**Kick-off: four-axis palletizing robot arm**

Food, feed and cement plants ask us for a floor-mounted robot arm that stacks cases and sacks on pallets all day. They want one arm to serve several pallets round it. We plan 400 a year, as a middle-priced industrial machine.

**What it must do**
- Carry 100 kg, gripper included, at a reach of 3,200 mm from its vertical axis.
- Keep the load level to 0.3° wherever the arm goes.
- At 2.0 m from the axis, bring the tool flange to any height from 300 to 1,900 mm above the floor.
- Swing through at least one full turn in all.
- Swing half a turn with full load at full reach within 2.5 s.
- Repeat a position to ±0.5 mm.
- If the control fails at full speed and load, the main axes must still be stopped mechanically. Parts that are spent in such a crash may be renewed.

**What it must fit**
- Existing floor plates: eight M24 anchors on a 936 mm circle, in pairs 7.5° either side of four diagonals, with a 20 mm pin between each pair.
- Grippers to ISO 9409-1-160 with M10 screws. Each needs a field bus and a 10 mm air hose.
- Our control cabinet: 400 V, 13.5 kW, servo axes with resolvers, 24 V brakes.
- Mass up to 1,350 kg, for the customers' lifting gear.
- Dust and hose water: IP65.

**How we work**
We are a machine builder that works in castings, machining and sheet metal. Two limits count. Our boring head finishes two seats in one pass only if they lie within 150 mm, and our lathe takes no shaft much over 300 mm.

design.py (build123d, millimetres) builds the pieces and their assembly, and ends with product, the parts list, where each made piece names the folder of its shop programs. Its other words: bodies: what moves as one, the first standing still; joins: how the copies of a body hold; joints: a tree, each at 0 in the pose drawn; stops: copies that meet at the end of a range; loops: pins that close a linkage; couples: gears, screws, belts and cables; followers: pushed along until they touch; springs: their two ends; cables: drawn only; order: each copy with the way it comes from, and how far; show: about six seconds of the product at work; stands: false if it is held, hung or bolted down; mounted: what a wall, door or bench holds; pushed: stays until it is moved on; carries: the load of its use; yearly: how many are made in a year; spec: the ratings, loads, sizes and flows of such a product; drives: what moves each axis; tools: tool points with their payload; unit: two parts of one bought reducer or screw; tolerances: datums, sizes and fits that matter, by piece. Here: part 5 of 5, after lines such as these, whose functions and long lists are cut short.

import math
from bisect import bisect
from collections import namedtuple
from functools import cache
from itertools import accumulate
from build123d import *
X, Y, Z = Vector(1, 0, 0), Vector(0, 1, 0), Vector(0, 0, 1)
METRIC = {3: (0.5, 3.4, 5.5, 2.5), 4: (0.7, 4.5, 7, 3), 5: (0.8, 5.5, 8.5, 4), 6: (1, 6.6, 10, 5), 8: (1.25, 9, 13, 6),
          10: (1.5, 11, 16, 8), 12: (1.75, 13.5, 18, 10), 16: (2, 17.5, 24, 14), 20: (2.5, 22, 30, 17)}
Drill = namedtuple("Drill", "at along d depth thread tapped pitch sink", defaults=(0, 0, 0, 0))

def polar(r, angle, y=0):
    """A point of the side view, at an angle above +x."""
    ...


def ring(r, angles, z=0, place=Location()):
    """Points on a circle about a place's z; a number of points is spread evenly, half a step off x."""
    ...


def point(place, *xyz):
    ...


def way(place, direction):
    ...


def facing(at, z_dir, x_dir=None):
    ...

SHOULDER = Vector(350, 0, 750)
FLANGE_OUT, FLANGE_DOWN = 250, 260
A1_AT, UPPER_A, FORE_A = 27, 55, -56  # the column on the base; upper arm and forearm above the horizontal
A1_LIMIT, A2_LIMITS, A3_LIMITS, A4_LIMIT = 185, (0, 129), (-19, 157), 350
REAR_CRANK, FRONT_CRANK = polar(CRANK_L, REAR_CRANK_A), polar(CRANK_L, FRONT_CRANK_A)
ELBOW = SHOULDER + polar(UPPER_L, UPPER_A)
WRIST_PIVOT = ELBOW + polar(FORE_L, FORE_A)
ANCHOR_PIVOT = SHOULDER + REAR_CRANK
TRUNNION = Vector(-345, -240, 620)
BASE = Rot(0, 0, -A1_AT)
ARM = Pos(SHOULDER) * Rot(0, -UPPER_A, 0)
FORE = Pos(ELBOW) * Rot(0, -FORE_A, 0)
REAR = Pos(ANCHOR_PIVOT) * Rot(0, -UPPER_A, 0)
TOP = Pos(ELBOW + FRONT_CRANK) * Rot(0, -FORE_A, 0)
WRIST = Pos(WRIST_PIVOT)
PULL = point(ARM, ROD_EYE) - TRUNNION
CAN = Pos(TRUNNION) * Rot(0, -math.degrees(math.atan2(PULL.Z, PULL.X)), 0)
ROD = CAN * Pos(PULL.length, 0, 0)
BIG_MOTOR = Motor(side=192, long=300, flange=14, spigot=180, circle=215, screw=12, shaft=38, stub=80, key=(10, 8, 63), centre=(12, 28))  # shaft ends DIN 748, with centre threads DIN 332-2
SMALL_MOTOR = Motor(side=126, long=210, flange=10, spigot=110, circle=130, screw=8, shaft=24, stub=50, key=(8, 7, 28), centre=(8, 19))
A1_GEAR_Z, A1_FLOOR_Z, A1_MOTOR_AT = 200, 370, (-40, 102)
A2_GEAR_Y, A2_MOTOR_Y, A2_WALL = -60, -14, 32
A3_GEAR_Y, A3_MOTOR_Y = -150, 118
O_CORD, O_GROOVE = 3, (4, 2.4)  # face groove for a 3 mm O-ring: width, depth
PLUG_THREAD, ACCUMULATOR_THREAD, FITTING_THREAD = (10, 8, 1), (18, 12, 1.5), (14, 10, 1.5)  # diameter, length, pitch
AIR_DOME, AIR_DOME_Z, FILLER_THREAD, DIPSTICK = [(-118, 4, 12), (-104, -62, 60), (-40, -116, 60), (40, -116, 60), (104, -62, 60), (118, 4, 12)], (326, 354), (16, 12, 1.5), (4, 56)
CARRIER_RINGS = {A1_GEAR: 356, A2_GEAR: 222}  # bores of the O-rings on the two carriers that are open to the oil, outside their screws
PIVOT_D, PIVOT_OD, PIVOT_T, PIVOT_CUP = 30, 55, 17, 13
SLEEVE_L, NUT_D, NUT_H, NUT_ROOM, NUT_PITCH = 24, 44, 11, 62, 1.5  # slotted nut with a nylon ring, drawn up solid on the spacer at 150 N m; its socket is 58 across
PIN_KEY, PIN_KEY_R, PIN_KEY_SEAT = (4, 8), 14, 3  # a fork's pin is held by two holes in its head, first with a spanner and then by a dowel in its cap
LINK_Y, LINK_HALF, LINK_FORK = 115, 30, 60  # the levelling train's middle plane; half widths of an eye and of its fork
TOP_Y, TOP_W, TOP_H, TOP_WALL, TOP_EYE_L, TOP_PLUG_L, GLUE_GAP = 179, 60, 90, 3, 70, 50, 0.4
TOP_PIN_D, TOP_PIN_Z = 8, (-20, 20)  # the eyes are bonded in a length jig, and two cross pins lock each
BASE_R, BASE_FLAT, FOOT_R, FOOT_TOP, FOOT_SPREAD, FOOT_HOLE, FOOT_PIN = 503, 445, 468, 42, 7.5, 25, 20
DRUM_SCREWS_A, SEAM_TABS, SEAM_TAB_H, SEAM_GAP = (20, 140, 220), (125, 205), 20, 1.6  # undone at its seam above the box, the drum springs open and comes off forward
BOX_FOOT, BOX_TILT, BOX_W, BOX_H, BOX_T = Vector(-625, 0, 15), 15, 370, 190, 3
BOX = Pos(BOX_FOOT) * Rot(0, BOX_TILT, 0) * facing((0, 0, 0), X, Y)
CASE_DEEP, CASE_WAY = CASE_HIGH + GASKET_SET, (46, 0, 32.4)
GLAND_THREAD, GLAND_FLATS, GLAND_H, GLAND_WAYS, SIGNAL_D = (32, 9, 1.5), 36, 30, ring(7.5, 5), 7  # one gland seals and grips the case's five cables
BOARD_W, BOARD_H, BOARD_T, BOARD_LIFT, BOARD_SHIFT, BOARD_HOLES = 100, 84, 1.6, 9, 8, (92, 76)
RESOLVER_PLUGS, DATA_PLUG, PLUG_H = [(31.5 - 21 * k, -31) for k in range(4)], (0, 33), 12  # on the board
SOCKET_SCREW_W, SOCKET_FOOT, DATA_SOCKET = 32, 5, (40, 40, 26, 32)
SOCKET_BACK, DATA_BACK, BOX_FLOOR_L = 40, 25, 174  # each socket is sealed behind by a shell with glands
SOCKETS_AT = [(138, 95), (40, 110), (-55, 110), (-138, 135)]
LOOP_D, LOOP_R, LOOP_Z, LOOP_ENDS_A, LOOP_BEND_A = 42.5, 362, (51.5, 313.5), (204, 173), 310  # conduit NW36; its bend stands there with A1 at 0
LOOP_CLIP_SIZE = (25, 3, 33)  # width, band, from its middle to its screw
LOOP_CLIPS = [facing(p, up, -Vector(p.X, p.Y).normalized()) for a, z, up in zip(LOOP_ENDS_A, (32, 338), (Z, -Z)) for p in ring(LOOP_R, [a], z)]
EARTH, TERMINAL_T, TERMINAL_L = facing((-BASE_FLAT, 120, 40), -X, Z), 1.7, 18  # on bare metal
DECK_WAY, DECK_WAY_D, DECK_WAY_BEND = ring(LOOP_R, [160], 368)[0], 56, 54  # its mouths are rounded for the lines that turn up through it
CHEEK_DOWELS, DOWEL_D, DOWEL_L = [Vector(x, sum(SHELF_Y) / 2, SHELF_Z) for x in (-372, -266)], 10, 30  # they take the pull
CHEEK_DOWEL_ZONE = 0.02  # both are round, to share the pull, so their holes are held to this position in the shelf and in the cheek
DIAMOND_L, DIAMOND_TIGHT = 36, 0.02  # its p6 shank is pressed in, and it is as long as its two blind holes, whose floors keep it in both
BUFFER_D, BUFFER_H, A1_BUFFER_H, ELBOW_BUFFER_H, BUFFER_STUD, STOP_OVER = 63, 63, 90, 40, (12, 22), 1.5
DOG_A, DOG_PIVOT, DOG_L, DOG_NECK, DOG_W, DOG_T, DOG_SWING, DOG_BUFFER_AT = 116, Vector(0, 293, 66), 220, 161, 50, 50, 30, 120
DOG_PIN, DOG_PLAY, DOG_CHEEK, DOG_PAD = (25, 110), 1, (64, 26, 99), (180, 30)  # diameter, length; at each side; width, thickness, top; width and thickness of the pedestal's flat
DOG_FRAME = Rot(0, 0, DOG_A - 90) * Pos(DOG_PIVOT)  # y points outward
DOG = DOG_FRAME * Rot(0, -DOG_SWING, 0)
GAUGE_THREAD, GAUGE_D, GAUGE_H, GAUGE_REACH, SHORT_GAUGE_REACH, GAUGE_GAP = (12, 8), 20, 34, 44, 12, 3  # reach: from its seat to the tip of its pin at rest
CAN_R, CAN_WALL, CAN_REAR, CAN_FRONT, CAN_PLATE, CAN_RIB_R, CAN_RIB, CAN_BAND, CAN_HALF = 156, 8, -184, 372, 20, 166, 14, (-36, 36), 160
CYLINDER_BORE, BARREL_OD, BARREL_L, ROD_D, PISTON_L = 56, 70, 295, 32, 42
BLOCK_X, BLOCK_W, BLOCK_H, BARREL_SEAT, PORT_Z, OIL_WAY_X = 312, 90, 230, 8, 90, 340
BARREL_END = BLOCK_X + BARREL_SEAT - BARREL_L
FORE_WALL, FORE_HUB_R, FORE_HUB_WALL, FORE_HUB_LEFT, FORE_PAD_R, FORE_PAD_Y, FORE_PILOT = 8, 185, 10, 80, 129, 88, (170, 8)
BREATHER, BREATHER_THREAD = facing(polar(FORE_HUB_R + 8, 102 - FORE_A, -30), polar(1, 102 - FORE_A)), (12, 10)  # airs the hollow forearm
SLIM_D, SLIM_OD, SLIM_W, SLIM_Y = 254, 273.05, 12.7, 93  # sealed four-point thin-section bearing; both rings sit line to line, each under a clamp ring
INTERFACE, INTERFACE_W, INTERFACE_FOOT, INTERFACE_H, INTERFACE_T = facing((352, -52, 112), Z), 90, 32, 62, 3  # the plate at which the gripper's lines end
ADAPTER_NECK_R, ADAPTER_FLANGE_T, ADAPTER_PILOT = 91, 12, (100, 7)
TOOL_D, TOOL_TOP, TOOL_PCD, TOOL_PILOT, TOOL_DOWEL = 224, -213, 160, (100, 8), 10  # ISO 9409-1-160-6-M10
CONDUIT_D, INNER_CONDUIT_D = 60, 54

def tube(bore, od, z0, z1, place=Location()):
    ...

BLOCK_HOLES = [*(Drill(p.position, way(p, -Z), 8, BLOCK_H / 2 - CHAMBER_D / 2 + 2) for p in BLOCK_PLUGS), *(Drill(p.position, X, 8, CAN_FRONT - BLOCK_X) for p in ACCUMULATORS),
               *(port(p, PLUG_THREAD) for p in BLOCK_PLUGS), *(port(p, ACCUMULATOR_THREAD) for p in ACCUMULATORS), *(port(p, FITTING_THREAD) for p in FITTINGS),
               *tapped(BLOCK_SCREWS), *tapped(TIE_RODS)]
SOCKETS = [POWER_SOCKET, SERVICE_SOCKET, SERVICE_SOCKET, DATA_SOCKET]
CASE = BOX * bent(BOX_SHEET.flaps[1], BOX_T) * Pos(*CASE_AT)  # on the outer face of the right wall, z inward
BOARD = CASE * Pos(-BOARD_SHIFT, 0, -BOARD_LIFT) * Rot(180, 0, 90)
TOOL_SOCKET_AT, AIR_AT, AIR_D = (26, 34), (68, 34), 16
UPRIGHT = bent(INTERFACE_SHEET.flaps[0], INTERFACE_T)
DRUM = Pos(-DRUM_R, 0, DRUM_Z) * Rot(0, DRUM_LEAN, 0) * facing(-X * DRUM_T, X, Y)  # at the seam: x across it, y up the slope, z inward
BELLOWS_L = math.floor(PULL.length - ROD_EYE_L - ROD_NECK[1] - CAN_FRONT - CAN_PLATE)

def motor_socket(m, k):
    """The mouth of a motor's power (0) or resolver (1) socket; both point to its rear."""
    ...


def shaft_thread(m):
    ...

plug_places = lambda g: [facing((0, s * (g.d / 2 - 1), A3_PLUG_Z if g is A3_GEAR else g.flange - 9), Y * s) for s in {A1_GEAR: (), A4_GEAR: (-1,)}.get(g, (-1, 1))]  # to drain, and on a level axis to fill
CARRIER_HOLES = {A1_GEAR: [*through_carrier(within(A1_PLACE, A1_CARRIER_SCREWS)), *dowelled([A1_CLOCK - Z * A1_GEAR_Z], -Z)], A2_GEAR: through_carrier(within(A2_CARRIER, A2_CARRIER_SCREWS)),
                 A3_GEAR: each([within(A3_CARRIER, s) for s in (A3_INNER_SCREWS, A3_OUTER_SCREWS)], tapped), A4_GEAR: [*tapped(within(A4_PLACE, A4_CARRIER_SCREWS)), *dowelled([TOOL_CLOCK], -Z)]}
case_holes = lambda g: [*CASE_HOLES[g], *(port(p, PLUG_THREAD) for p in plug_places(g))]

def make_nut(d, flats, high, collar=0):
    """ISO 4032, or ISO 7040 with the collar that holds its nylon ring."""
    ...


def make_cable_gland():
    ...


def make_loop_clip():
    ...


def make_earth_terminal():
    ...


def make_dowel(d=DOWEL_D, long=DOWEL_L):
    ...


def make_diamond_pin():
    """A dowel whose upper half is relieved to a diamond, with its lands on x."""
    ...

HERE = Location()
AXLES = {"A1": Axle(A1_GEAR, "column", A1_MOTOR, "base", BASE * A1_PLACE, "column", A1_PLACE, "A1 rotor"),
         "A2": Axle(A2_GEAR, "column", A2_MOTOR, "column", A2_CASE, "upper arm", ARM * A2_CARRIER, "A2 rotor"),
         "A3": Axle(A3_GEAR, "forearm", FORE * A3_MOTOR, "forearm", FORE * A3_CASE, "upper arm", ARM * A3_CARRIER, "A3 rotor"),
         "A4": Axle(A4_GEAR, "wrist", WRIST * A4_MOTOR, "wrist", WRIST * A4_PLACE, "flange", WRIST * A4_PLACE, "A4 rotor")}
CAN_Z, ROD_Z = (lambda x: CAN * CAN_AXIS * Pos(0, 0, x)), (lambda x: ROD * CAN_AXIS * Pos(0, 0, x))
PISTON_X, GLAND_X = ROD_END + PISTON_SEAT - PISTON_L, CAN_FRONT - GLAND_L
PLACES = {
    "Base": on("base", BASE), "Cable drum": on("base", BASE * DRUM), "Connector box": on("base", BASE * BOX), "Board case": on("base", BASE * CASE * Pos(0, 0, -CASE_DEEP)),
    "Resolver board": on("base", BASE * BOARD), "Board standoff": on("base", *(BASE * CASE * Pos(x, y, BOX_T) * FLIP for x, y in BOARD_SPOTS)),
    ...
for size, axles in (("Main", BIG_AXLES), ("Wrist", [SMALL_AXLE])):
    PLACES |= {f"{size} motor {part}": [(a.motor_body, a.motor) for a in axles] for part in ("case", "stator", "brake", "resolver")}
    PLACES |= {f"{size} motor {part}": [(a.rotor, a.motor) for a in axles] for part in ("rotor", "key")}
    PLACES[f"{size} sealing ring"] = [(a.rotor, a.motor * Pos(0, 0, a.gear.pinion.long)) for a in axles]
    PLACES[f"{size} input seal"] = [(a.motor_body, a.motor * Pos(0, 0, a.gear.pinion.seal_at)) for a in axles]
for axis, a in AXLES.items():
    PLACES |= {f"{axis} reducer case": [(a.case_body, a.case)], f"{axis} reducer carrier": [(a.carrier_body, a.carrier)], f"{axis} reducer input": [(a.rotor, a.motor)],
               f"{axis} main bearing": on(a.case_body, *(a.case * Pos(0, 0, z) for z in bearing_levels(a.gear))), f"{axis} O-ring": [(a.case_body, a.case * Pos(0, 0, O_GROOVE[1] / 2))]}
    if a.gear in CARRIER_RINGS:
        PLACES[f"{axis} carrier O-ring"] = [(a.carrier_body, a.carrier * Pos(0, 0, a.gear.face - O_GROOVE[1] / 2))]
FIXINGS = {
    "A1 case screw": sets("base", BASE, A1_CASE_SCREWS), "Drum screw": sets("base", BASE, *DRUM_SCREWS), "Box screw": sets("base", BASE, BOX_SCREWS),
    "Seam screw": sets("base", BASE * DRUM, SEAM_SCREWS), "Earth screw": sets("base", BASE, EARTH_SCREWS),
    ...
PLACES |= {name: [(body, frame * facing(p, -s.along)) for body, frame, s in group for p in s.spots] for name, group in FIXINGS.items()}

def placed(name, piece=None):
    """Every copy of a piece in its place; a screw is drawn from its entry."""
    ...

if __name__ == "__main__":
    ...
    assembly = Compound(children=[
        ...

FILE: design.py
        *placed("Cable gland", make_cable_gland()),  # Cable gland
        *placed("Gland nut", make_nut(GLAND_THREAD[0], GLAND_FLATS, 5)),  # Gland nut
        *placed("Loop clip", make_loop_clip()),  # Loop clip
        *placed("Earth terminal", make_earth_terminal()),  # Earth terminal
        *placed("Seam washer", tube(6.4, 12, 0, SEAM_GAP)),  # Seam washer
        *placed("Seam nut", make_nut(6, 10, 5.2, 1.8)),  # Seam nut
        *placed("Cheek dowel", make_dowel()),  # Cheek dowel
        *placed("Anchor dowel", make_dowel()),  # Anchor dowel
        *placed("Anchor diamond pin", make_diamond_pin()),  # Anchor diamond pin
        *placed("Flange dowel", make_dowel()),  # Flange dowel
        *placed("Carrier dowel", make_diamond_pin()),  # Carrier dowel
        *placed("Cap dowel", make_dowel(*PIN_KEY)),  # Cap dowel
        *placed("Dog pin", make_dowel(*DOG_PIN)),  # Dog pin
        *placed("Cross pin", make_dowel(TOP_PIN_D, TOP_W)),  # Cross pin
        *placed("A1 case screw"),  # A1 case screw
        *placed("Drum screw"),  # Drum screw
        *placed("Box screw"),  # Box screw
        *placed("Seam screw"),  # Seam screw
        *placed("Earth screw"),  # Earth screw
        *placed("Socket screw"),  # Socket screw
        *placed("Interface screw"),  # Interface screw
        *placed("Loop clip screw"),  # Loop clip screw
        *placed("Guide screw"),  # Guide screw
        *placed("Spout plate screw"),  # Spout plate screw
        *placed("Gauge plate screw"),  # Gauge plate screw
        *placed("Inner ring screw"),  # Inner ring screw
        *placed("Gauge bracket screw"),  # Gauge bracket screw
        *placed("Trunnion screw"),  # Trunnion screw
        *placed("Case screw"),  # Case screw
        *placed("Board screw"),  # Board screw
        *placed("A1 carrier screw"),  # A1 carrier screw
        *placed("A2 case screw"),  # A2 case screw
        *placed("A2 carrier screw"),  # A2 carrier screw
        *placed("Main motor screw"),  # Main motor screw
        *placed("Wrist motor screw"),  # Wrist motor screw
        *placed("Anchor screw"),  # Anchor screw
        *placed("Cheek screw"),  # Cheek screw
        *placed("Lift bolt"),  # Lift bolt
        *placed("Cover screw"),  # Cover screw
        *placed("Eye pin screw"),  # Eye pin screw
        *placed("A3 case screw"),  # A3 case screw
        *placed("A3 inner screw"),  # A3 inner screw
        *placed("A3 outer screw"),  # A3 outer screw
        *placed("Motor flange screw"),  # Motor flange screw
        *placed("Clamp ring screw"),  # Clamp ring screw
        *placed("Bracket screw"),  # Bracket screw
        *placed("Stop screw"),  # Stop screw
        *placed("A4 case screw"),  # A4 case screw
        *placed("A4 carrier screw"),  # A4 carrier screw
        *placed("Adapter screw"),  # Adapter screw
        *placed("Short pinion screw"),  # Short pinion screw
        *placed("Long pinion screw"),  # Long pinion screw
        *placed("Small pinion screw"),  # Small pinion screw
        *placed("Cap screw"),  # Cap screw
        *placed("Canister screw"),  # Canister screw
        *placed("Lid screw"),  # Lid screw
        *placed("Cylinder head screw"),  # Cylinder head screw
        *placed("Tie rod"),  # Tie rod
        *placed("Piston screw"),  # Piston screw
        *placed("Rod stud"),  # Rod stud
        *placed("Holder screw"),  # Holder screw
        *placed("Column spout screw"),  # Column spout screw
        *placed("Bracket spout screw"),  # Bracket spout screw
    ])


# ======== The product ========

ORANGE, BLACK = "#ee7420 paint", "#1c1c1e paint"
IRON, ALLOY, SHEET, PLATE, TOUGH, BAR = "ductile iron", "aluminium A356", "steel DC01", "structural steel S355", "alloy steel 42CrMo4", "aluminium 6061-T6"  # the forearm's A356 is heat-treated to T6
MADE = {
    "Base": (IRON, ORANGE), "Cable drum": (SHEET, BLACK), "Connector box": (SHEET, BLACK), "Board case": (ALLOY, BLACK), "Resolver board": ("FR4", "green plastic"),
    "Column": (IRON, ORANGE), "Link anchor": (ALLOY, ORANGE), "Counterbalance cheek": (ALLOY, ORANGE), "Column cover": (SHEET, BLACK),
    "Upper arm": (ALLOY, ORANGE), "Eye pin": (TOUGH, "blackened steel"), "Forearm": (ALLOY, "#2a2b2e paint"), "Motor flange": ("steel C45", "blackened steel"), "Conduit bracket": (PLATE, BLACK), "Elbow stop": (PLATE, ORANGE),
    "Bell crank": (ALLOY, ORANGE), "Clamp ring": (PLATE, "blackened steel"), "Rear link": (ALLOY, ORANGE), "Top link tube": ("aluminium 6063-T6", "#2a2b2e paint"), "Top link eye": (BAR, "#2a2b2e paint"),
    "Wrist housing": (ALLOY, ORANGE), "Interface plate": (SHEET, "zinc steel"), "Wrist adapter": (BAR, ORANGE), "Tool flange": ("steel C45", "blackened steel"),
    "Link pin": (TOUGH, "ground steel"), "Wrist pin": (TOUGH, "ground steel"), "Top link pin": (TOUGH, ORANGE), "Pin sleeve": (TOUGH, "ground steel"), "Pivot cap": (BAR, ORANGE),
    "Rod eye": ("steel C45", "blackened steel"), "Canister": (ALLOY, BLACK), "Canister front plate": (PLATE, BLACK), "Canister rear plate": (PLATE, BLACK), "Canister lid": (PLATE, BLACK),
    "Cylinder head": ("steel C45", "blackened steel"), "Cylinder barrel": (PLATE, "blackened steel"), "Cylinder end plate": (PLATE, "blackened steel"), "Rod gland": ("phosphor bronze", "phosphor bronze"),
    "Rod bellows": ("rubber NBR", "black rubber"), "Trunnion pin": (TOUGH, "ground steel"), "Piston rod": ("hardened shaft steel", "chrome"), "Piston": ("phosphor bronze", "phosphor bronze"),
    "Short pinion": ("case-hardening steel 16MnCr5", "ground steel"), "Long pinion": ("case-hardening steel 16MnCr5", "ground steel"), "Small pinion": ("case-hardening steel 16MnCr5", "ground steel"),
    "Case gasket": ("rubber EPDM", "black rubber"), "Stop dog": (PLATE, "blackened steel"), "Stop pin": (TOUGH, "blackened steel"),
    "Zero post": ("stainless steel 303", "stainless steel 303"), "Long zero post": ("stainless steel 303", "stainless steel 303"), "Gauge bracket": ("mild steel S235", "zinc steel"),
    "Inner clamp ring": (PLATE, "blackened steel"), "Link spacer": (PLATE, "ground steel"), "Wrist spacer": (PLATE, "ground steel"), "Loop guide": (ALLOY, BLACK),
    "Spout plate": (SHEET, BLACK), "Gauge plate": (PLATE, "zinc steel"),
}


def threads_of(holes):
    return [{"male": False, "d": h.thread, "pitch": h.pitch or METRIC[h.thread][0], "from": list(h.at), "to": list(h.at + h.along * h.tapped)} for h in holes if isinstance(h, Drill) and h.thread]


def unit(name, material, finish, grams, holes=(), stud=None):
    """A bought piece with its tapped holes, or with the stud (diameter, length, pitch) below its origin."""
    threads = threads_of(holes)
    if stud:
        threads.append({"male": True, "d": stud[0], "pitch": stud[2] if len(stud) > 2 else METRIC[stud[0]][0], "from": [0, 0, 0], "to": [0, 0, -stud[1]]})
    return {"bought": name, "material": material, "finish": finish, "grams": grams} | ({"threads": threads} if threads else {})


PIECES = {name: {"folder": name.lower().replace(" ", "_"), "material": material, "finish": finish} for name, (material, finish) in MADE.items()}
PIECES["Cylinder head"]["threads"] = threads_of(BLOCK_HOLES)
STEEL, RUBBER, AIR = "bearing steel 100Cr6", "rubber NBR", "bulkhead air coupling M16 x 1.5 for 10 mm hose, 10 bar"
TAPER, SLIM, PLAIN = "taper roller bearing 32006, 30 x 55 x 17", "sealed four-point contact slim ball bearing JU100XP0, 254 x 273.05 x 12.7, radial play 0.10 to 0.15", "maintenance-free spherical plain bearing GE40ET-2RS, 40 x 62 x 28"
DIAMOND = f"diamond locating pin {DOWEL_D} x {DIAMOND_L}, shank p6, head e6, hardened and ground"
BOUGHT = {
    "Pivot bearing cup": unit(TAPER, STEEL, "ground steel", 56), "Pivot bearing cone": unit(TAPER, STEEL, "ground steel", 114),
    "Crank bearing outer ring": unit(SLIM, STEEL, "ground steel", 270), "Crank bearing inner ring": unit(SLIM, STEEL, "ground steel", 250), "Crank bearing balls": unit(SLIM, STEEL, "brass", 60),
    "Plain bearing outer ring": unit(PLAIN, STEEL, "blackened steel", 150), "Plain bearing inner ring": unit(PLAIN, STEEL, "ground steel", 170),
    "Pivot seal": unit("rotary shaft seal 42 x 55 x 6", RUBBER, "black rubber", 12),
    "Main input seal": unit("rotary shaft seal 55 x 72 x 8, FKM, two lips with grease between", "rubber FKM", "black rubber", 26), "Wrist input seal": unit("rotary shaft seal 35 x 52 x 7, FKM, two lips with grease between", "rubber FKM", "black rubber", 15),
    "Rod seal": unit("hydraulic rod seal 32 x 42 x 7, polyurethane u-cup, 400 bar", "TPU", "blue plastic", 4), "Piston seal": unit("hydraulic piston seal 46 x 56 x 7, polyurethane u-cup, 400 bar", "TPU", "blue plastic", 6),
    "Eye cover": unit("sealing end cover 62 x 10", RUBBER, "black rubber", 32), "Trunnion cap": unit("sealing end cover 75 x 7", RUBBER, "black rubber", 45), "Barrel O-ring": {"bought": "ORING 65x3"},
    "Motor flange O-ring": {"bought": f"ORING {FORE_PILOT[0]}x{O_CORD}"}, "Adapter O-ring": {"bought": f"ORING {ADAPTER_PILOT[0]}x{O_CORD}"},
    "Main sealing ring": unit("bonded seal M12, 12.7 x 18 x 1.5, nitrile, 400 bar", "steel C45", "zinc steel", 1.2), "Wrist sealing ring": unit("bonded seal M8, 8.7 x 14 x 1, nitrile, 400 bar", "steel C45", "zinc steel", 0.6),
    "Piston O-ring": {"bought": "ORING 27x3"}, "Rod wiper": unit("metal-cased rod wiper 32 x 40 x 4, polyurethane", "TPU", "blue plastic", 5),
    "Hard washer": unit("hardened washer ISO 7092 M16, 17 x 28 x 2.5, 300 HV", "steel C45", ORANGE, 7.6), "Small hard washer": unit("hardened washer ISO 7089 M12, 13 x 24 x 2.5, 300 HV", "steel C45", ORANGE, 6.3),
    "Lock nut": unit("self-locking slotted nut GUK M30 x 1.5 with nylon ring", "steel C45", "zinc steel", 52, [Drill(Vector(), Z, 0, NUT_H, PIVOT_D, NUT_H, NUT_PITCH)]),
    "Circlip": unit("bore circlip DIN 472 55 x 2, groove 58 x 2.15", "spring steel", "blackened steel", 11) | {"flexible": True},
    "Cone shim": unit("ground shim ring DIN 988 30 x 42 x 2, chosen to suit its bearings", "spring steel", "ground steel", 11),
    "Trunnion shim": unit("shim ring DIN 988 40 x 50 x 1, chosen from 0.5 to 1.5", "spring steel", "steel", 5.4),
    "Oil breather": unit("oil breather M16 x 1.5 with filter, dipstick and captive seal", "brass C360", "brass", 70, stud=FILLER_THREAD),
    "Accumulator": unit("hydraulic diaphragm accumulator 0.5 l, 330 bar, nitrogen 100 bar, with rupture disc and captive seal", "steel C45", BLACK, 2600, stud=ACCUMULATOR_THREAD),
    "Filling valve": unit("filling and test valve M14 x 1.5 with captive seal, 400 bar", "steel C45", "zinc steel", 70, stud=FITTING_THREAD),
    "Pressure gauge": unit("back-entry pressure gauge 40, 0 to 315 bar, M14 x 1.5 with captive seal", "stainless steel 304", "blackened steel", 90, stud=FITTING_THREAD),
    "Oil plug": unit("screw plug DIN908 M10x1 with captive seal", "mild steel S235", "zinc steel", 7, stud=PLUG_THREAD),
    "Taper plug": unit("taper screw plug DIN906 M10x1, with sealant", "mild steel S235", "zinc steel", 4, stud=PLUG_THREAD),
    "Breather": unit("pressure-equalising vent M12 with membrane, IP67", "brass C360", ORANGE, 30, stud=BREATHER_THREAD),
    "Gauge cartridge": unit(f"zeroing gauge cartridge M12 with cap and sprung pin, reach {GAUGE_REACH}, stroke 8", "stainless steel 304", "stainless steel 304", 70, stud=GAUGE_THREAD),
    "Short gauge cartridge": unit(f"zeroing gauge cartridge M12 with cap and sprung pin, reach {SHORT_GAUGE_REACH}, stroke 8", "stainless steel 304", "stainless steel 304", 55, stud=GAUGE_THREAD),
    "Stop buffer": unit(f"crash buffer {BUFFER_D} x {BUFFER_H}, steel folding tube under a polyurethane pad, 100 kN over 35 mm, stud M12", "mild steel S235", BLACK, 480, stud=BUFFER_STUD),
    "Dog buffer": unit(f"crash buffer {BUFFER_D} x {A1_BUFFER_H}, steel folding tube under a polyurethane pad, 100 kN over 50 mm, stud M12", "mild steel S235", BLACK, 560, stud=BUFFER_STUD),
    "Elbow buffer": unit(f"crash buffer {BUFFER_D} x {ELBOW_BUFFER_H}, steel folding tube under a polyurethane pad, 55 kN over 22 mm, stud M12", "mild steel S235", BLACK, 310, stud=BUFFER_STUD),
    "Arm core plug": unit("sealing end cover 32 x 7", RUBBER, ORANGE, 9), "Forearm core plug": unit("sealing end cover 52 x 7", RUBBER, "#2a2b2e paint", 22),
    "Bellows clip": unit("ear clip 37 x 7", "stainless steel 304", "stainless steel 304", 6),
    "Air coupling": unit(AIR, "brass C360", "brass", 60) | {"threads": [{"male": True, "d": AIR_D, "pitch": 1.5, "from": [0, 0, 0], "to": [0, 0, 20]}]},
    "Coupling nut": unit("thin nut M16 x 1.5, brass", "brass C360", "brass", 9, [Drill(Vector(), Z, 0, 5, AIR_D, 5, 1.5)]),
    "Conduit holder": unit("conduit holder NW52, two-piece", "PA6", "black plastic", 130), "Conduit spout": unit("conduit end flange NW52", "PA6", "black plastic", 70),
    "Motor socket": unit("heavy-duty panel connector 24B, motors and brakes, 690 V 40 A, keyed, IP65 with gasket and sealed back shell", "aluminium A380", "grey paint", 620),
    "Service socket": unit("heavy-duty panel connector 10B, gripper signals and air, keyed, IP65 with gasket and sealed back shell", "aluminium A380", "grey paint", 340),
    "Data socket": unit("circular panel connector M23, 17 pins, 24 V and data, keyed, IP67 with sealed back shell", "zinc", "chrome", 90),
    "Resolver socket": unit("circular panel connector M27, 28 pins, resolvers and thermistors, keyed, IP67 with sealed back shell", "zinc", "chrome", 110),
    "Board standoff": {"bought": f"STANDOFF M3x{BOX_T + BOARD_LIFT}"}, "Post nut": {"bought": "CLINCH M6"}, "Socket nut": {"bought": "CLINCH M4"},
    "Cable gland": unit("brass cable gland M32 x 1.5 with an insert for 5 cables of 7 mm, IP68", "brass C360", "chrome", 110, stud=GLAND_THREAD),
    "Gland nut": unit("locknut M32 x 1.5 for a cable gland, brass", "brass C360", "chrome", 14, [Drill(Vector(), Z, 0, 5, GLAND_THREAD[0], 5, GLAND_THREAD[2])]),
    "Loop clip": unit("P-clip 42 mm, band 25 wide, rubber-lined steel, M8", "mild steel S235", "zinc steel", 60),
    "Anchor dowel": {"bought": f"ISO2338 {DOWEL_D}x{DOWEL_L}"}, "Flange dowel": {"bought": f"ISO2338 {DOWEL_D}x{DOWEL_L}"},
    "Carrier dowel": unit(DIAMOND, STEEL, "ground steel", 17), "Anchor diamond pin": unit(DIAMOND, STEEL, "ground steel", 17), "Cap dowel": {"bought": "ISO2338 {}x{}".format(*PIN_KEY)},
    "Dog pin": {"bought": "ISO2338 {}x{}".format(*DOG_PIN)}, "Cross pin": {"bought": f"ISO2338 {TOP_PIN_D}x{TOP_W}", "finish": "#2a2b2e paint"},
    "Earth terminal": unit("bare ring terminal 6 mm2, M6", "copper", "tin", 2.1),
    "Seam washer": {"bought": "ISO7089 M6"}, "Seam nut": {"bought": "ISO7040 M6"}, "Cheek dowel": {"bought": f"ISO2338 {DOWEL_D}x{DOWEL_L}"},
    "Lift washer": {"bought": "ISO7089 M20"}, "Tie nut": {"bought": "ISO4032 M8"},
}
MOTORS = {"Main": (BIG_MOTOR, "brushless AC servo motor 400 V 6.6 kW, 27 N m standstill, 80 N m peak, 3300 rpm, with resolver, thermistor and 24 V spring brake", (7600, 9800, 3200, 400, 5500)),
          "Wrist": (SMALL_MOTOR, "brushless AC servo motor 400 V 2 kW, 8 N m standstill, 24 N m peak, 4500 rpm, with resolver, thermistor and 24 V spring brake", (2600, 3400, 1000, 200, 1700))}
for size, (m, name, grams) in MOTORS.items():
    parts = (("case", "aluminium A380", BLACK), ("stator", "electrical steel M270-35A", "copper"), ("brake", "steel C45", "zinc steel"), ("resolver", "electrical steel M270-35A", "brass"), ("rotor", "steel C45", "ground steel"))
    BOUGHT |= {f"{size} motor {part}": unit(name, material, finish, g, [shaft_thread(m)] if part == "rotor" else ()) for (part, material, finish), g in zip(parts, grams)}
    BOUGHT[f"{size} motor key"] = unit("parallel key DIN6885 A {} x {} x {}, steel C45".format(*m.key), "steel C45", "steel", round(m.key[0] * m.key[1] * m.key[2] * 0.0076))
GEAR_GRAMS = {"A1": (48000, 66000, 600, 1800), "A2": (26000, 31000, 600, 1100), "A3": (17000, 29000, 600, 1200), "A4": (7200, 4800, 150, 500)}
for axis, a in AXLES.items():
    g, name = a.gear, f"two-stage cycloidal reducer {a.gear.ratio}:1, {a.gear.d} mm, in oil, with its main bearings and output seal"
    case, carrier, gear, bearing = GEAR_GRAMS[axis]
    BOUGHT |= {f"{axis} reducer case": unit(name, IRON, ORANGE if axis in ("A3", "A4") else "blackened steel", case, case_holes(g)), f"{axis} reducer carrier": unit(name, TOUGH, "steel", carrier, CARRIER_HOLES[g]),
               f"{axis} reducer input": unit(name, TOUGH, "ground steel", gear), f"{axis} main bearing": unit(name, STEEL, "ground steel", bearing), f"{axis} O-ring": {"bought": f"ORING {g.pilot + 4}x{O_CORD}"}}
    if g in CARRIER_RINGS:
        BOUGHT[f"{axis} carrier O-ring"] = {"bought": f"ORING {CARRIER_RINGS[g]}x{O_CORD}"}
# Screws of the drives, pivots and counterbalance are grade 10.9, tightened to a torque and set with thread locker, as are the rod's stud and the tie nuts;
# the pinions' screws only hold them on, and get half that torque
PAINTED_OVER = ("A3 case screw", "A3 inner screw", "A3 outer screw", "A4 case screw", "Gauge bracket screw", "Cap screw", "Anchor screw", "Cheek screw")
BLACKENED = ("Canister screw", "Lid screw", "Cylinder head screw", "Main motor screw", "A2 case screw", "Stop screw", "Case screw", "Spout plate screw", "Inner ring screw")
for name, ((_, _, s), *_) in FIXINGS.items():
    BOUGHT[name] = {"bought": f"{s.kind} M{s.d}x{s.length}", "finish": ORANGE if name in PAINTED_OVER else "blackened steel" if name in BLACKENED else "zinc steel"}


def named(name, *numbers):
    """The names of a piece's copies: all, or those numbered."""
    return [f"{name}-{k}" for k in numbers or range(1, len(PLACES[name]) + 1)]


def of_body(body, name):
    return [k for k, (b, _) in enumerate(PLACES[name], 1) if b == body]


def put(name, source, travel, *numbers, **more):
    copies = [name] if name.startswith("@") else named(name, *numbers)
    return {"put": copies, "from": list(Vector(source).normalized()), "travel": travel, **more}


def axial(name, travel, *numbers, sign=1, also=()):
    """Copies that go in along their own z, those of one direction in one step; also: the other parts of a bought unit."""
    groups = {}
    for k in numbers or range(1, len(PLACES[name]) + 1):
        source = way(PLACES[name][k - 1][1], Z * sign)
        groups.setdefault(k if also else tuple(round(v, 3) + 0.0 for v in source), (source, []))[1].append(k)
    return [put(name, source, travel, *ks) | {"put": [c for n in (name, *also) for c in named(n, *ks)]} for source, ks in groups.values()]


def drive_in(name, *numbers):
    return axial(name, FIXINGS[name][0][2].length + 10, *numbers)


def group(name, *steps):
    return {"group": name, "steps": [s for step in steps for s in (step if isinstance(step, list) else [step])]}


def reducer_group(axis, *more):
    g = AXLES[axis].gear
    before = sum(len(plug_places(a.gear)) for name, a in AXLES.items() if name < axis)
    return group(f"{axis} reducer", {"put": [c for part in ("reducer case", "reducer carrier", "reducer input", "main bearing") for c in named(f"{axis} {part}")]},
                 *(axial("Oil plug", 20, before + k + 1) for k in range(len(plug_places(g)))), axial(f"{axis} O-ring", g.back + 10, sign=-1), axial(f"{axis} carrier O-ring", 10) if g in CARRIER_RINGS else [], *more)


def motor_group(axis, size, k, pinion, n):
    place = AXLES[axis].motor
    return group(f"{axis} motor", {"put": [f"{size} motor {part}-{k}" for part in ("case", "stator", "brake", "resolver", "rotor")]},
                 put(f"{size} motor key", way(place, X), 20, k), axial(f"{pinion} pinion", 100, n), axial(f"{size} sealing ring", 10, k), drive_in(f"{pinion} pinion screw", n))


def washers(body):
    return axial("Hard washer", 30, *of_body(body, "Hard washer"), sign=-1)


def bearings(k, circlips, spacer, n):
    """What goes into the k-th eye: its circlips, one bearing, the n-th spacer, the other bearing."""
    first, second = (axial("Pivot bearing cup", 40, j, also=["Pivot bearing cone"]) for j in (2 * k - 1, 2 * k))
    return [*(step for j in circlips for step in axial("Circlip", 45, j)), *first, *axial(spacer, 170, n), *second]


def fork_pin(pin, n, k):
    """Pin, sleeve, nut and caps of the k-th forked pivot."""
    return [*axial(pin, 260, n, sign=-1), *axial("Pin sleeve", 60, k), *axial("Lock nut", 40, k),
            group(f"cap {k}", {"put": named("Pivot cap", 2 * k - 1)}, axial("Cap dowel", 10, k, sign=-1)), put(f"@cap {k}", -Y, 20), *axial("Pivot cap", 20, 2 * k), *drive_in("Cap screw", *range(8 * k - 7, 8 * k + 1))]


ROD_WAY, PANEL_OUT, CASE_OUT = way(CAN, X), way(BASE * BOX, -Z), way(BASE * CASE, -Z)
ORDER = group(
    "robot", {"put": named("Base")}, axial("Taper plug", 15, 1), axial("Long zero post", 30), axial("Dog buffer", 30), put("Stop dog", way(BASE * DOG, Z), 260), axial("Dog pin", 120, sign=-1),
    put("Loop guide", Z, 300), axial("Guide screw", 300), axial("Loop clip", 100, 1), drive_in("Loop clip screw", 1), put("Cable drum", Z, 300), put("Seam washer", way(BASE * DRUM, -Z), 30),
    drive_in("Seam screw"), axial("Seam nut", 15), drive_in("Drum screw"), axial("Earth terminal", 10), drive_in("Earth screw"),

    group("box", {"put": named("Connector box")}, axial("Board standoff", 20, sign=-1), axial("Post nut", 10),
          {"put": named("Socket nut", *of_body("base", "Socket nut")), "path": [list(PANEL_OUT * -10), list(way(BASE, X) * 300)]}, axial("Cable gland", 15), axial("Gland nut", 15),
          put("Motor socket", PANEL_OUT, 50), put("Service socket", PANEL_OUT, 50), put("Resolver socket", PANEL_OUT, 40), drive_in("Socket screw", *of_body("base", "Socket screw"))),
    put("@box", way(BASE, -X), 200), drive_in("Box screw"), put("Resolver board", CASE_OUT, 80), drive_in("Board screw"), put("Case gasket", CASE_OUT, 80), put("Board case", CASE_OUT, 80), drive_in("Case screw"),
    # The first reducer's case screws stand in its flange when the column is set down, and are driven through the hole in the deck
    reducer_group("A1", drive_in("A1 case screw")), group("column", {"put": named("Column")}, put("Stop pin", -Z, 90), axial("Zero post", 30, 1), axial("Loop clip", 60, 2), drive_in("Loop clip screw", 2),
                                                          put("Carrier dowel", -Z, 30), put("@A1 reducer", -Z, 200), drive_in("A1 carrier screw")),
    put("@column", Z, 300), axial("Oil breather", 70), axial("Main input seal", 20, 1, 2, sign=-1),
    motor_group("A1", "Main", 1, "Short", 1), put("@A1 motor", Z, 700), drive_in("Main motor screw", 1, 2, 3, 4), axial("Stop buffer", 30),
    axial("Gauge cartridge", 60, 1),
    reducer_group("A2"), group("upper arm", {"put": named("Upper arm")}, put("@A2 reducer", Y, 150), drive_in("A2 carrier screw"), axial("Gauge plate", 20), drive_in("Gauge plate screw"),
                               axial("Gauge cartridge", 60, 2, 3), axial("Elbow buffer", 30, 2), axial("Arm core plug", 20, sign=-1)),
    put("@upper arm", -Y, 300), drive_in("A2 case screw"), motor_group("A2", "Main", 2, "Short", 2), put("@A2 motor", Y, 460), drive_in("Main motor screw", 5, 6, 7, 8),
    group("anchor", {"put": named("Link anchor")}, bearings(1, (1, 2), "Link spacer", 1), axial("Pivot seal", 20, 1, 2, sign=-1)), axial("Anchor dowel", 30), axial("Anchor diamond pin", 30),
    put("@anchor", Z, 400), washers("column"), drive_in("Anchor screw"),
    group("bell crank", {"put": named("Bell crank")}, axial("Crank bearing outer ring", 40, sign=-1, also=["Crank bearing balls", "Crank bearing inner ring"]), put("Clamp ring", -Y, 30), drive_in("Clamp ring screw"),
          bearings(2, (3, 4), "Link spacer", 2), axial("Pivot seal", 20, 3, 4, sign=-1), put("Top link pin", -Y, 130, 1)),
    reducer_group("A3"), motor_group("A3", "Main", 3, "Long", 1),
    group("forearm", {"put": named("Forearm")}, axial("Main input seal", 100, 3), axial("Zero post", 30, 2), put("@A3 reducer", -Y, 200), drive_in("A3 case screw"), bearings(3, (), "Wrist spacer", 1), axial("Pivot seal", 20, 5, 6, sign=-1),
          put("Motor flange O-ring", Y, 60), put("Motor flange", Y, 80), drive_in("Motor flange screw"), put("@bell crank", Y, 100), put("Inner clamp ring", Y, 40), drive_in("Inner ring screw"),
          put("@A3 motor", Y, 300), drive_in("Main motor screw", 9, 10, 11, 12),
          axial("Breather", 30), put("Elbow stop", -Y, 30), drive_in("Stop screw"), axial("Elbow buffer", 30, 1), axial("Forearm core plug", 20, sign=-1),
          put("Conduit bracket", -Y, 100), drive_in("Bracket screw")),
    put("@forearm", Y, 300), washers("upper arm"), axial("Small hard washer", 30, sign=-1), drive_in("A3 inner screw"), drive_in("A3 outer screw"),
    reducer_group("A4"), group("wrist drive", {"put": named("Wrist adapter")}, axial("Taper plug", 15, 2), put("@A4 reducer", -Z, 60), drive_in("A4 case screw"), put("Gauge bracket", -X, 40), drive_in("Gauge bracket screw"),
                               axial("Flange dowel", 30), put("Tool flange", -Z, 60), drive_in("A4 carrier screw"), axial("Short gauge cartridge", 30), put("Adapter O-ring", Z, 15)),
    motor_group("A4", "Wrist", 1, "Small", 1),
    group("interface", {"put": named("Interface plate")}, axial("Socket nut", 10, *of_body("wrist", "Socket nut"))),
    group("wrist", {"put": named("Wrist housing")}, put("@wrist drive", -Z, 60), drive_in("Adapter screw"), axial("Wrist input seal", 300, sign=-1), put("@A4 motor", Z, 620), drive_in("Wrist motor screw"),
          put("Top link pin", -Y, 130, 2), put("@interface", Z, 30), drive_in("Interface screw"), put("Data socket", X, 40),
          drive_in("Socket screw", *of_body("wrist", "Socket screw")), put("Air coupling", X, 30), axial("Coupling nut", 25)),
    put("@wrist", X, 300), fork_pin("Wrist pin", 1, 3), put("Rear link", way(REAR, Z), 300), fork_pin("Link pin", 1, 1), fork_pin("Link pin", 2, 2),
    group("top link", {"put": named("Top link tube")}, put("Top link eye", way(TOP, -X), 70, 1), put("Top link eye", way(TOP, X), 70, 2), axial("Cross pin", 70),
          bearings(4, [5], "Cone shim", 1), bearings(5, [6], "Cone shim", 2), axial("Pivot seal", 20, 7, 8, sign=-1)),
    put("@top link", Y, 300), axial("Lock nut", 30, 4, 5), axial("Eye cover", 20),
    group("piston", {"put": named("Piston")}, {"put": named("Piston seal"), "in_place": "opened"}),
    group("rod", {"put": named("Piston rod")}, {"put": named("Piston O-ring"), "in_place": "opened"}, put("@piston", -ROD_WAY, 30), washers("rod"), drive_in("Piston screw"), drive_in("Rod stud")),
    group("rod eye", {"put": named("Rod eye")}, axial("Plain bearing outer ring", 40, 3, sign=-1, also=["Plain bearing inner ring"])),
    group("barrel", {"put": named("Cylinder barrel")}, put("Barrel O-ring", ROD_WAY, 10)),
    group("cylinder", {"put": named("Cylinder head")}, axial("Oil plug", 20, *of_body("canister", "Oil plug")), put("Rod seal", ROD_WAY, 40), put("Rod gland", ROD_WAY, 40), put("Rod wiper", ROD_WAY, 15), put("@rod", -ROD_WAY, 300),
          put("@barrel", -ROD_WAY, 320), axial("Accumulator", 200), drive_in("Tie rod"), put("Cylinder end plate", -ROD_WAY, 30), axial("Tie nut", 20),
          axial("Filling valve", 20), axial("Pressure gauge", 20), put("Canister front plate", ROD_WAY, 200), drive_in("Cylinder head screw"), put("Rod bellows", ROD_WAY, 200),
          put("Bellows clip", ROD_WAY, 20), put("@rod eye", ROD_WAY, 50)),
    group("counterbalance", {"put": named("Canister")}, put("@cylinder", ROD_WAY, 400), put("Canister rear plate", -ROD_WAY, 30), drive_in("Canister screw"), put("Canister lid", -ROD_WAY, 20), drive_in("Lid screw")),
    axial("Plain bearing outer ring", 40, 1, sign=-1, also=["Plain bearing inner ring"]),
    group("cheek", {"put": named("Counterbalance cheek")}, axial("Plain bearing outer ring", 40, 2, sign=-1, also=["Plain bearing inner ring"]), axial("Oil plug", 20, len(PLACES["Oil plug"]))),
    axial("Cheek dowel", 30), put("@cheek", Z, 300), drive_in("Cheek screw"),
    put("@counterbalance", (-1, 0, 1), 600), put("Trunnion shim", Z, 200), axial("Trunnion pin", 100), axial("Trunnion screw", 160), axial("Trunnion cap", 20), axial("Eye pin", 200, sign=-1), drive_in("Eye pin screw"),
    axial("Lift washer", 20, sign=-1), drive_in("Lift bolt"), axial("Spout plate", 20), drive_in("Spout plate screw"), axial("Conduit spout", 300), axial("Column spout screw", 300),
    drive_in("Bracket spout screw"), axial("Conduit holder", 90), drive_in("Holder screw"),
    axial("Column cover", 60, sign=-1), drive_in("Cover screw"))["steps"]

PRESSED = [*zip(named("Pivot seal"), ["Link anchor-1"] * 2 + ["Bell crank-1"] * 2 + ["Forearm-1"] * 2 + named("Top link eye")), *zip(named("Eye cover"), named("Top link eye")),
           *zip(named("Top link pin"), ["Bell crank-1", "Wrist housing-1"]), ("Stop pin-1", "Column-1"), ("Dog pin-1", "Base-1"), ("Rod wiper-1", "Rod gland-1"),
           *zip(named("Long zero post") + named("Zero post"), ["Base-1", "Column-1", "Forearm-1"]), *zip(named("Cross pin"), named("Top link eye", 1, 1, 2, 2)),
           *zip(named("Arm core plug") + named("Forearm core plug"), ["Upper arm-1"] + ["Forearm-1"] * 4), *zip(named("Main input seal"), ["Column-1", "Column-1", "Forearm-1"]),
           ("Wrist input seal-1", "Wrist housing-1"), ("Trunnion cap-1", "Counterbalance cheek-1"), ("Rod bellows-1", "Piston rod-1"), ("Barrel O-ring-1", "Cylinder barrel-1"),
           ("Flange dowel-1", "A4 reducer carrier-1"), *zip(named("Plain bearing outer ring"), ["Column-1", "Counterbalance cheek-1", "Rod eye-1"]),
           *zip(named("Cap dowel"), named("Pivot cap", 1, 3, 5)), *((pin, "Column-1") for pin in named("Cheek dowel") + named("Anchor dowel") + named("Anchor diamond pin") + named("Carrier dowel")),
           *((nut, "Interface plate-1") for nut in named("Socket nut", *of_body("wrist", "Socket nut"))),
           *((part, "Connector box-1") for part in named("Board standoff") + named("Post nut") + named("Socket nut", *of_body("base", "Socket nut")))]
hinge = lambda name, carrier, moves, at, axis=Y, **more: {"name": name, "type": "hinge", "on": carrier, "moves": moves, "at": list(at), "axis": list(axis), **more}
ELBOW_A = UPPER_A - FORE_A
FLANGE_AT = WRIST_PIVOT + Vector(FLANGE_OUT, 0, -FLANGE_DOWN)
BODIES = ["base", "column", "upper arm", "forearm", "bell crank", "rear link", "top link", "wrist", "flange", "canister", "rod", "dog", *(a.rotor for a in AXLES.values())]


def leg(body, frame, *spots):
    return [(body, point(frame, *spot)) for spot in spots]


def headings(route):
    spots = [p for _, p in route]
    return [((b - p).normalized() + (p - a).normalized() if a is not p and b is not p else b - a).normalized() for a, p, b in zip(spots[:1] + spots, spots, spots[1:] + spots[-1:])]


def strand(route, over, beside):
    """One of the lines that lie side by side along a route."""
    up, out = Z, []
    for (body, p), ahead in zip(route, headings(route)):
        up = (up - ahead * up.dot(ahead)).normalized()
        out.append((body, p + up * over + ahead.cross(up) * beside))
    return out


def spread(k, count, r):
    """The place of the k-th of a few lines in a wide conduit."""
    return r * math.cos(k * math.tau / count), r * math.sin(k * math.tau / count)


def cable(d, finish, *legs):
    route = [stop for part in legs for stop in part]
    return {"d": d, "finish": finish, "through": [[body, list(p), list(ahead)] for (body, p), ahead in zip(route, headings(route))]}


def into_motor(axis, k, lead=45):
    a = AXLES[axis]
    mouth = motor_socket(a.gear.pinion.motor, k)
    return leg(a.motor_body, a.motor, mouth - Z * lead, mouth)


# Through the base's window, then in a conduit that is clipped at both ends: it lies on the base's floor, turns up in a bend of R131 that rolls round the pedestal,
# and comes back under the column's deck. Past its clip the lines turn up through the deck
LOOP_BEND, LOOP_BEND_R = Rot(0, 0, LOOP_BEND_A + A1_AT / 2) * Pos(LOOP_R, 0, sum(LOOP_Z) / 2), (LOOP_Z[1] - LOOP_Z[0]) / 2
round_bend = lambda *angles: [(0, LOOP_BEND_R * math.cos(math.radians(a)), LOOP_BEND_R * math.sin(math.radians(a))) for a in angles]
LOOP = [*leg("base", BASE, *(point(LOOP_CLIPS[0], 0, y, LOOP_D / 2 + LOOP_CLIP_SIZE[1]) for y in (20, -20)), *ring(LOOP_R, (230, 250, 270, 290, 310), LOOP_Z[0])), *leg("base", BASE * LOOP_BEND, *round_bend(-90, -60, -30, 0)),
        *leg("column", BASE * LOOP_BEND, *round_bend(30, 60, 90)), *leg("column", HERE, *ring(LOOP_R, (283, 263, 243, 223, 203, 188, LOOP_ENDS_A[1] + 3, LOOP_ENDS_A[1] - 3), LOOP_Z[1]))]
DECK_BEND = facing(DECK_WAY, Z, Vector(-DECK_WAY.Y, DECK_WAY.X).normalized()) * Pos(DECK_WAY_BEND, 0, 0)
TRUNK = [*leg("base", BASE, (-470, 0, 52), (-420, 0, 51), (-372, -48, 55)), *LOOP, *leg("column", DECK_BEND, *(polar(DECK_WAY_BEND, a) for a in (-120, -150, -180))), *leg("column", HERE, DECK_WAY + Z * 60)]
TRUNK_WAYS = [(6, -10), (-14, -3), (-5.5, 10.5), (-6.5, 0.5), (-6.5, -10), (4, 13.5), (13, -1), (-13.5, 4.5), (10.5, 8), (3, 1)]  # where each line lies in the conduit's bore of 36.3
# Each loop is longer than the way across its joint at either end of the range
INNER = [*leg("column", HERE, (228, -60, 446), (228, -140, 446), (228, -215, 446), (234, -300, 464), (287, -366, 507), (337, -354, 593)),
         *leg("upper arm", ARM, (-56, -312, -65), (16, -292, -45), (500, -278, -28), (980, -280, -4), (1062, -303, 0), (1102, -314, 0), (1145, -329, -7), (1211, -410, -51)),
         *leg("forearm", FORE, (144, -432, 58), (232, -345, 150), (268, -220, 200), (268, -140, 200))]
OUTER = [*leg("column", HERE, (-346, 250, 425), (-346, 315, 423), (-325, 372, 385), (-224, 425, 362), (-40, 452, 382), (130, 448, 362), (275, 392, 356), (420, 270, 385),
              (461, 90, 413), (461, -40, 413), (420, -250, 384), (375, -390, 460), (398, -448, 630)),
         *leg("upper arm", ARM, (60, -452, -67), (160, -450, -61), (385, -442, -59), (645, -436, -44), (870, -412, -6), (995, -398, -18), (1035, -400, -23), (1072, -406, -32), (1122, -470, -84)),
         *leg("forearm", FORE, (226, -535, 8), (340, -450, 136), (374, -300, 188), (376, -140, 184))]
LOWER = [*leg("forearm", FORE, (470, -126, 86), (520, -126, 78), (817, -122, 38), (1119, -126, 16), (1240, -150, 4)),
         *leg("wrist", WRIST, (-10, -180, -38), (70, -186, -54), (171, -178, -16), (272, -173, 52), (292, -173, 68))]
BEHIND_PANEL = lambda k, x, y: leg("base", BASE * BOX, *((SOCKETS_AT[k][0] + x, SOCKETS_AT[k][1] + y, (DATA_BACK if SOCKETS[k] is DATA_SOCKET else SOCKET_BACK) + z) for z in (0, 22)))
ON_BOARD = lambda plug: leg("base", BASE * BOARD, (*plug, PLUG_H), (*plug, PLUG_H + 20))
THROUGH_GLAND = lambda k: leg("base", BASE * CASE, *(Vector(*CASE_WAY[:2], z) + GLAND_WAYS[k] for z in (-22, -8, BOX_T + GLAND_H, 55)))
FROM_BOARD = lambda k: [*ON_BOARD(RESOLVER_PLUGS[k]), *leg("base", BASE * CASE, (38, 9 * k - 14, -46)), *THROUGH_GLAND((3, 2, 1, 0)[k])]
TO_SPOUT = lambda k: leg("column", HERE, (-280, 90, 470 + 12 * k), (-195, 10, 445 + 12 * k), (-100, -30, 415 + 12 * k), (90, -20, 420 + 10 * k), (200, 5, 435 + 7 * k))
PAST_BRACKET = lambda k: leg("forearm", FORE, (430, -104 - 8 * k, 160))


def motor_line(axis, k):
    """The way of a motor's power (0) or resolver (1) cable."""
    n, s = list(AXLES).index(axis), 2 * k - 1
    start = [*(FROM_BOARD(n) if k else BEHIND_PANEL(0, 0, 28 * n - 42)), *strand(TRUNK, *TRUNK_WAYS[2 * n + k])]
    if axis == "A1":
        return [*start, *leg("column", HERE, (-268, 102 + 25 * s, 560), (-245, 102 + 25 * s, 665), (-195, 102 + 25 * s, 695)), *into_motor(axis, k)]
    if axis == "A2":
        return [*start, *leg("column", HERE, (-240, 195, 485 + 16 * k), (-60, 222, 510 + 16 * k), (60, 200, 595 + 16 * k), (115, 152, 632 + 16 * k), (172, 150, 632 + 16 * k),
                             (205, 200, 648 + 20 * k), (214, 268, 690 + 30 * k)), *into_motor(axis, k)]
    start += [*TO_SPOUT(2 * n + k - 4), *strand(INNER, *spread(2 * n + k, 4, 11))]
    if axis == "A3":
        return [*start, *leg("forearm", FORE, (232, -102 + 7 * s, 208), (176, -100 + 7 * s, 172), (180, -100 + 7 * s, 105), (204, -100 + 7 * s, 20), (196, -98 + 7 * s, -70), (184 + 7 * s, -60, -136),
                             (186 + 7 * s, 70, -144), (180 + 7 * s, 220, -135), (130 + 7 * s, 380, -124), (75, 432 + 7 * s, -116)), *into_motor(axis, k)]
    return [*start, *leg("forearm", FORE, (320, -104, 222 + 6 * s)), *PAST_BRACKET(k), *strand(LOWER, *spread(k, 4, 11)),
            *leg("wrist", WRIST, (335, -168, 118 + 6 * s), (330, -115, 180 + 6 * s), (250, -40 + 8 * s, 200), (185, -16 * s, 160)), *into_motor(axis, k)]


def gripper_line(k, end, behind):
    """The way of the gripper's field bus (0) or air (1)."""
    return [*BEHIND_PANEL(1 + k, 0, 0), *strand(TRUNK, *TRUNK_WAYS[8 + k]), *leg("column", HERE, (-338, 152, 462 + 12 * k), (-346, 205, 438 + 12 * k)), *strand(OUTER, *spread(k, 2, 8)), *PAST_BRACKET(2 + k),
            *strand(LOWER, *spread(2 + k, 4, 11)), *leg("wrist", WRIST, (318, -170, 110), (292 - 14 * k, -130 + 12 * k, 150)), *leg("wrist", WRIST * INTERFACE * UPRIGHT, (*end, behind + 55), (*end, behind))]


# Supply, from the controller in its own cabinet, which holds the servo drivers, the brake outputs and the stop circuit:
#   400 V three-phase drive outputs, 16 A (40 A peak) for each of A1 to A3 and 5 A (16 A peak) for A4: motor socket, one power cable to each motor
#   earth: from the motor socket to its own screw on the base, and by the power cables to each motor and the link that carries it
#   24 V brake outputs, 1.2 A each: a pair in the same cable; the brakes close when the stop button cuts the drives
#   resolvers, six lines each, and thermistors in series: resolver socket; the board only joins the four resolver cables to one of 13 pairs
#   24 V field bus, 2 A, and air at 6 bar for the gripper: service sockets, outer conduit, interface plate on the wrist
# The last four are corrugated conduits, drawn smooth, with the lines inside them
CABLES = [cable(4, "#9fb82a plastic", BEHIND_PANEL(0, 10, -50), leg("base", BASE * EARTH, (TERMINAL_L + 40, 0, 28), (TERMINAL_L + 16, 0, 3), (TERMINAL_L, 0, 3))),
          *(cable(SIGNAL_D if k else 9 if axis == "A4" else 12, "black rubber", motor_line(axis, k)) for axis in AXLES for k in (0, 1)),
          cable(SIGNAL_D, "black rubber", BEHIND_PANEL(3, 0, 0), THROUGH_GLAND(4)[::-1], leg("base", BASE * CASE, (34, 0, -50), (-20, 0, -52)), ON_BOARD(DATA_PLUG)[::-1]),
          cable(9, "#8a5a9a plastic", gripper_line(0, TOOL_SOCKET_AT, DATA_BACK)), cable(10, "#1f4fb0 plastic", gripper_line(1, AIR_AT, 20)),
          cable(LOOP_D, "black plastic", LOOP), cable(INNER_CONDUIT_D, "black plastic", INNER), cable(CONDUIT_D, "black plastic", OUTER), cable(CONDUIT_D, "black plastic", LOWER)]

product = {
    "name": "Four-axis palletizing robot, 100 kg, 3200 mm",
    "yearly": 400,
    "pieces": PIECES | BOUGHT,
    "bodies": {body: [f"{name}-{k}" for name in PLACES for k in of_body(body, name)] for body in BODIES},
    "joins": [*([a, b, "press"] for a, b in PRESSED), ["Bellows clip-1", "Rod bellows-1", "clamp"],
              *([eye, "Top link tube-1", "glue"] for eye in named("Top link eye"))],
    # The ranges are the controller's, which also keeps the forearm within FORE_LIMITS. Buffers back up both ends of A1, A2 and A3, and the bell crank's groove the forearm's limits
    "joints": [
        hinge("A1", "base", "column", (0, 0, A1_GEAR_Z), Z, range=[-A1_LIMIT - A1_AT, A1_LIMIT - A1_AT]),
        hinge("A2", "column", "upper arm", SHOULDER + Y * A2_GEAR_Y, range=[UPPER_A - A2_LIMITS[1], UPPER_A - A2_LIMITS[0]]),
        hinge("A3", "upper arm", "forearm", ELBOW + Y * A3_GEAR_Y, range=[A3_LIMITS[0] - ELBOW_A, A3_LIMITS[1] - ELBOW_A]),
        hinge("crank pivot", "forearm", "bell crank", ELBOW + Y * SLIM_Y), hinge("anchor pivot", "column", "rear link", ANCHOR_PIVOT + Y * LINK_Y),
        hinge("top link pivot", "bell crank", "top link", ELBOW + FRONT_CRANK + Y * TOP_Y), hinge("wrist pivot", "forearm", "wrist", WRIST_PIVOT),
        hinge("A4", "wrist", "flange", FLANGE_AT, -Z, range=[-A4_LIMIT, A4_LIMIT]), hinge("trunnion", "column", "canister", TRUNNION),
        {"name": "stroke", "type": "slide", "on": "canister", "moves": "rod", "at": list(point(CAN, BLOCK_X, 0, 0)), "axis": list(ROD_WAY),
         "range": [round(BARREL_END - PISTON_X - PULL.length, 2), round(BLOCK_X + BARREL_SEAT - PISTON_X - PISTON_L - PULL.length, 2)]},
        hinge("dog", "base", "dog", (BASE * DOG_FRAME).position, way(BASE * DOG_FRAME, Y), range=[0, 2 * DOG_SWING]),
        *(hinge(a.rotor, a.motor_body, a.rotor, a.motor.position, way(a.motor, Z)) for a in AXLES.values())],
    "stops": [{"joint": "dog", "at": at, "between": ["Stop dog-1", buffer]} for at, buffer in zip((0, 2 * DOG_SWING), named("Dog buffer"))],
    "followers": [{"joint": "dog", "between": ["Stop dog-1", "Stop pin-1"], "pushed": True}],
    "loops": [{"between": ["rear link", "bell crank"], "at": list(ELBOW + REAR_CRANK + Y * LINK_Y), "axis": list(Y)},
              {"between": ["top link", "wrist"], "at": list(WRIST_PIVOT + FRONT_CRANK + Y * TOP_Y), "axis": list(Y)},
              {"between": ["rod", "upper arm"], "at": list(ROD.position), "axis": list(Y)}],
    "springs": [{"copy": "Rod bellows-1", "from": ["canister", list(CAN_Z(CAN_FRONT + CAN_PLATE).position)], "to": ["rod", list(CAN_Z(CAN_FRONT + CAN_PLATE + BELLOWS_L).position)]}],
    "couples": [{"follows": a.rotor, "drive": axis, "ratio": a.gear.ratio * (1 if axis in ("A3", "A4") else -1), "between": [f"{axis} reducer input-1", f"{axis} reducer carrier-1"], "unit": True} for axis, a in AXLES.items()],
    # Motor torque x ratio x 0.85, cut to what the driver gives and the reducer bears. At full reach A2 holds 6,500 N m, of which the counterbalance takes 5,200:
    # its rod pulls 18 to 29 kN on oil at 110 to 175 bar, and up to 215 bar in a fast stroke
    "drives": [{"joint": axis, "by": [f"{size} motor case-{k}", f"{size} motor rotor-{k}"], "rated": rated, "peak": peak, "speed": speed, "brake": True}
               for axis, size, k, rated, peak, speed in (("A1", "Main", 1, 4200, 10500, 105), ("A2", "Main", 2, 4200, 10500, 105), ("A3", "Main", 3, 3200, 7800, 105), ("A4", "Wrist", 1, 550, 1400, 300))],
    "tools": [{"on": "Tool flange-1", "at": list(FLANGE_AT), "payload_kg": 100}],
    "cables": CABLES,
    "order": ORDER,
    "show": [{"move": {"A2": 12, "A3": -14}, "seconds": 0.6}, {"move": {"A2": -38, "A3": -12}, "seconds": 1}, {"move": {"A1": -186, "A4": 180}, "seconds": 1.8},
             {"move": {"A2": 8, "A3": -58}, "seconds": 0.9}, {"move": {"A2": -45, "A3": -5}, "seconds": 0.9}, {"move": {"A1": 0, "A2": 0, "A3": 0, "A4": 0}, "seconds": 1.8}],
    "tolerances": {piece: {"features": [{"at": list(p + into * (DOWEL_L / 4)), "d": DOWEL_D, "size": "H7", "position": CHEEK_DOWEL_ZONE} for p in CHEEK_DOWELS]}
                   for piece, into in (("Column", -Z), ("Counterbalance cheek", Z))},
    "carries": [{"on": ["Tool flange-1"], "newtons": 981}],
    "stands": False, "mounted": ["Base-1"],
    # Drives, pivots, sockets and the board's case are each sealed; the connector box and the drum only guard sheathed cables
    "spec": {"grams": 1200000, "volts": 400, "watts": 13500, "ip": 65, "mates": [["Tool flange-1", f"PCD {TOOL_PCD}"], ["Base-1", f"PCD {2 * FOOT_R}"]],
             "flows": [{"of": "oil", "bar": 215, "in": list(point(CAN, BLOCK_X, (ROD_D + CYLINDER_BORE) / 4, 0)), "out": list(point(CAN, OIL_WAY_X, 0, PORT_Z)), "bore": 2}]},
}
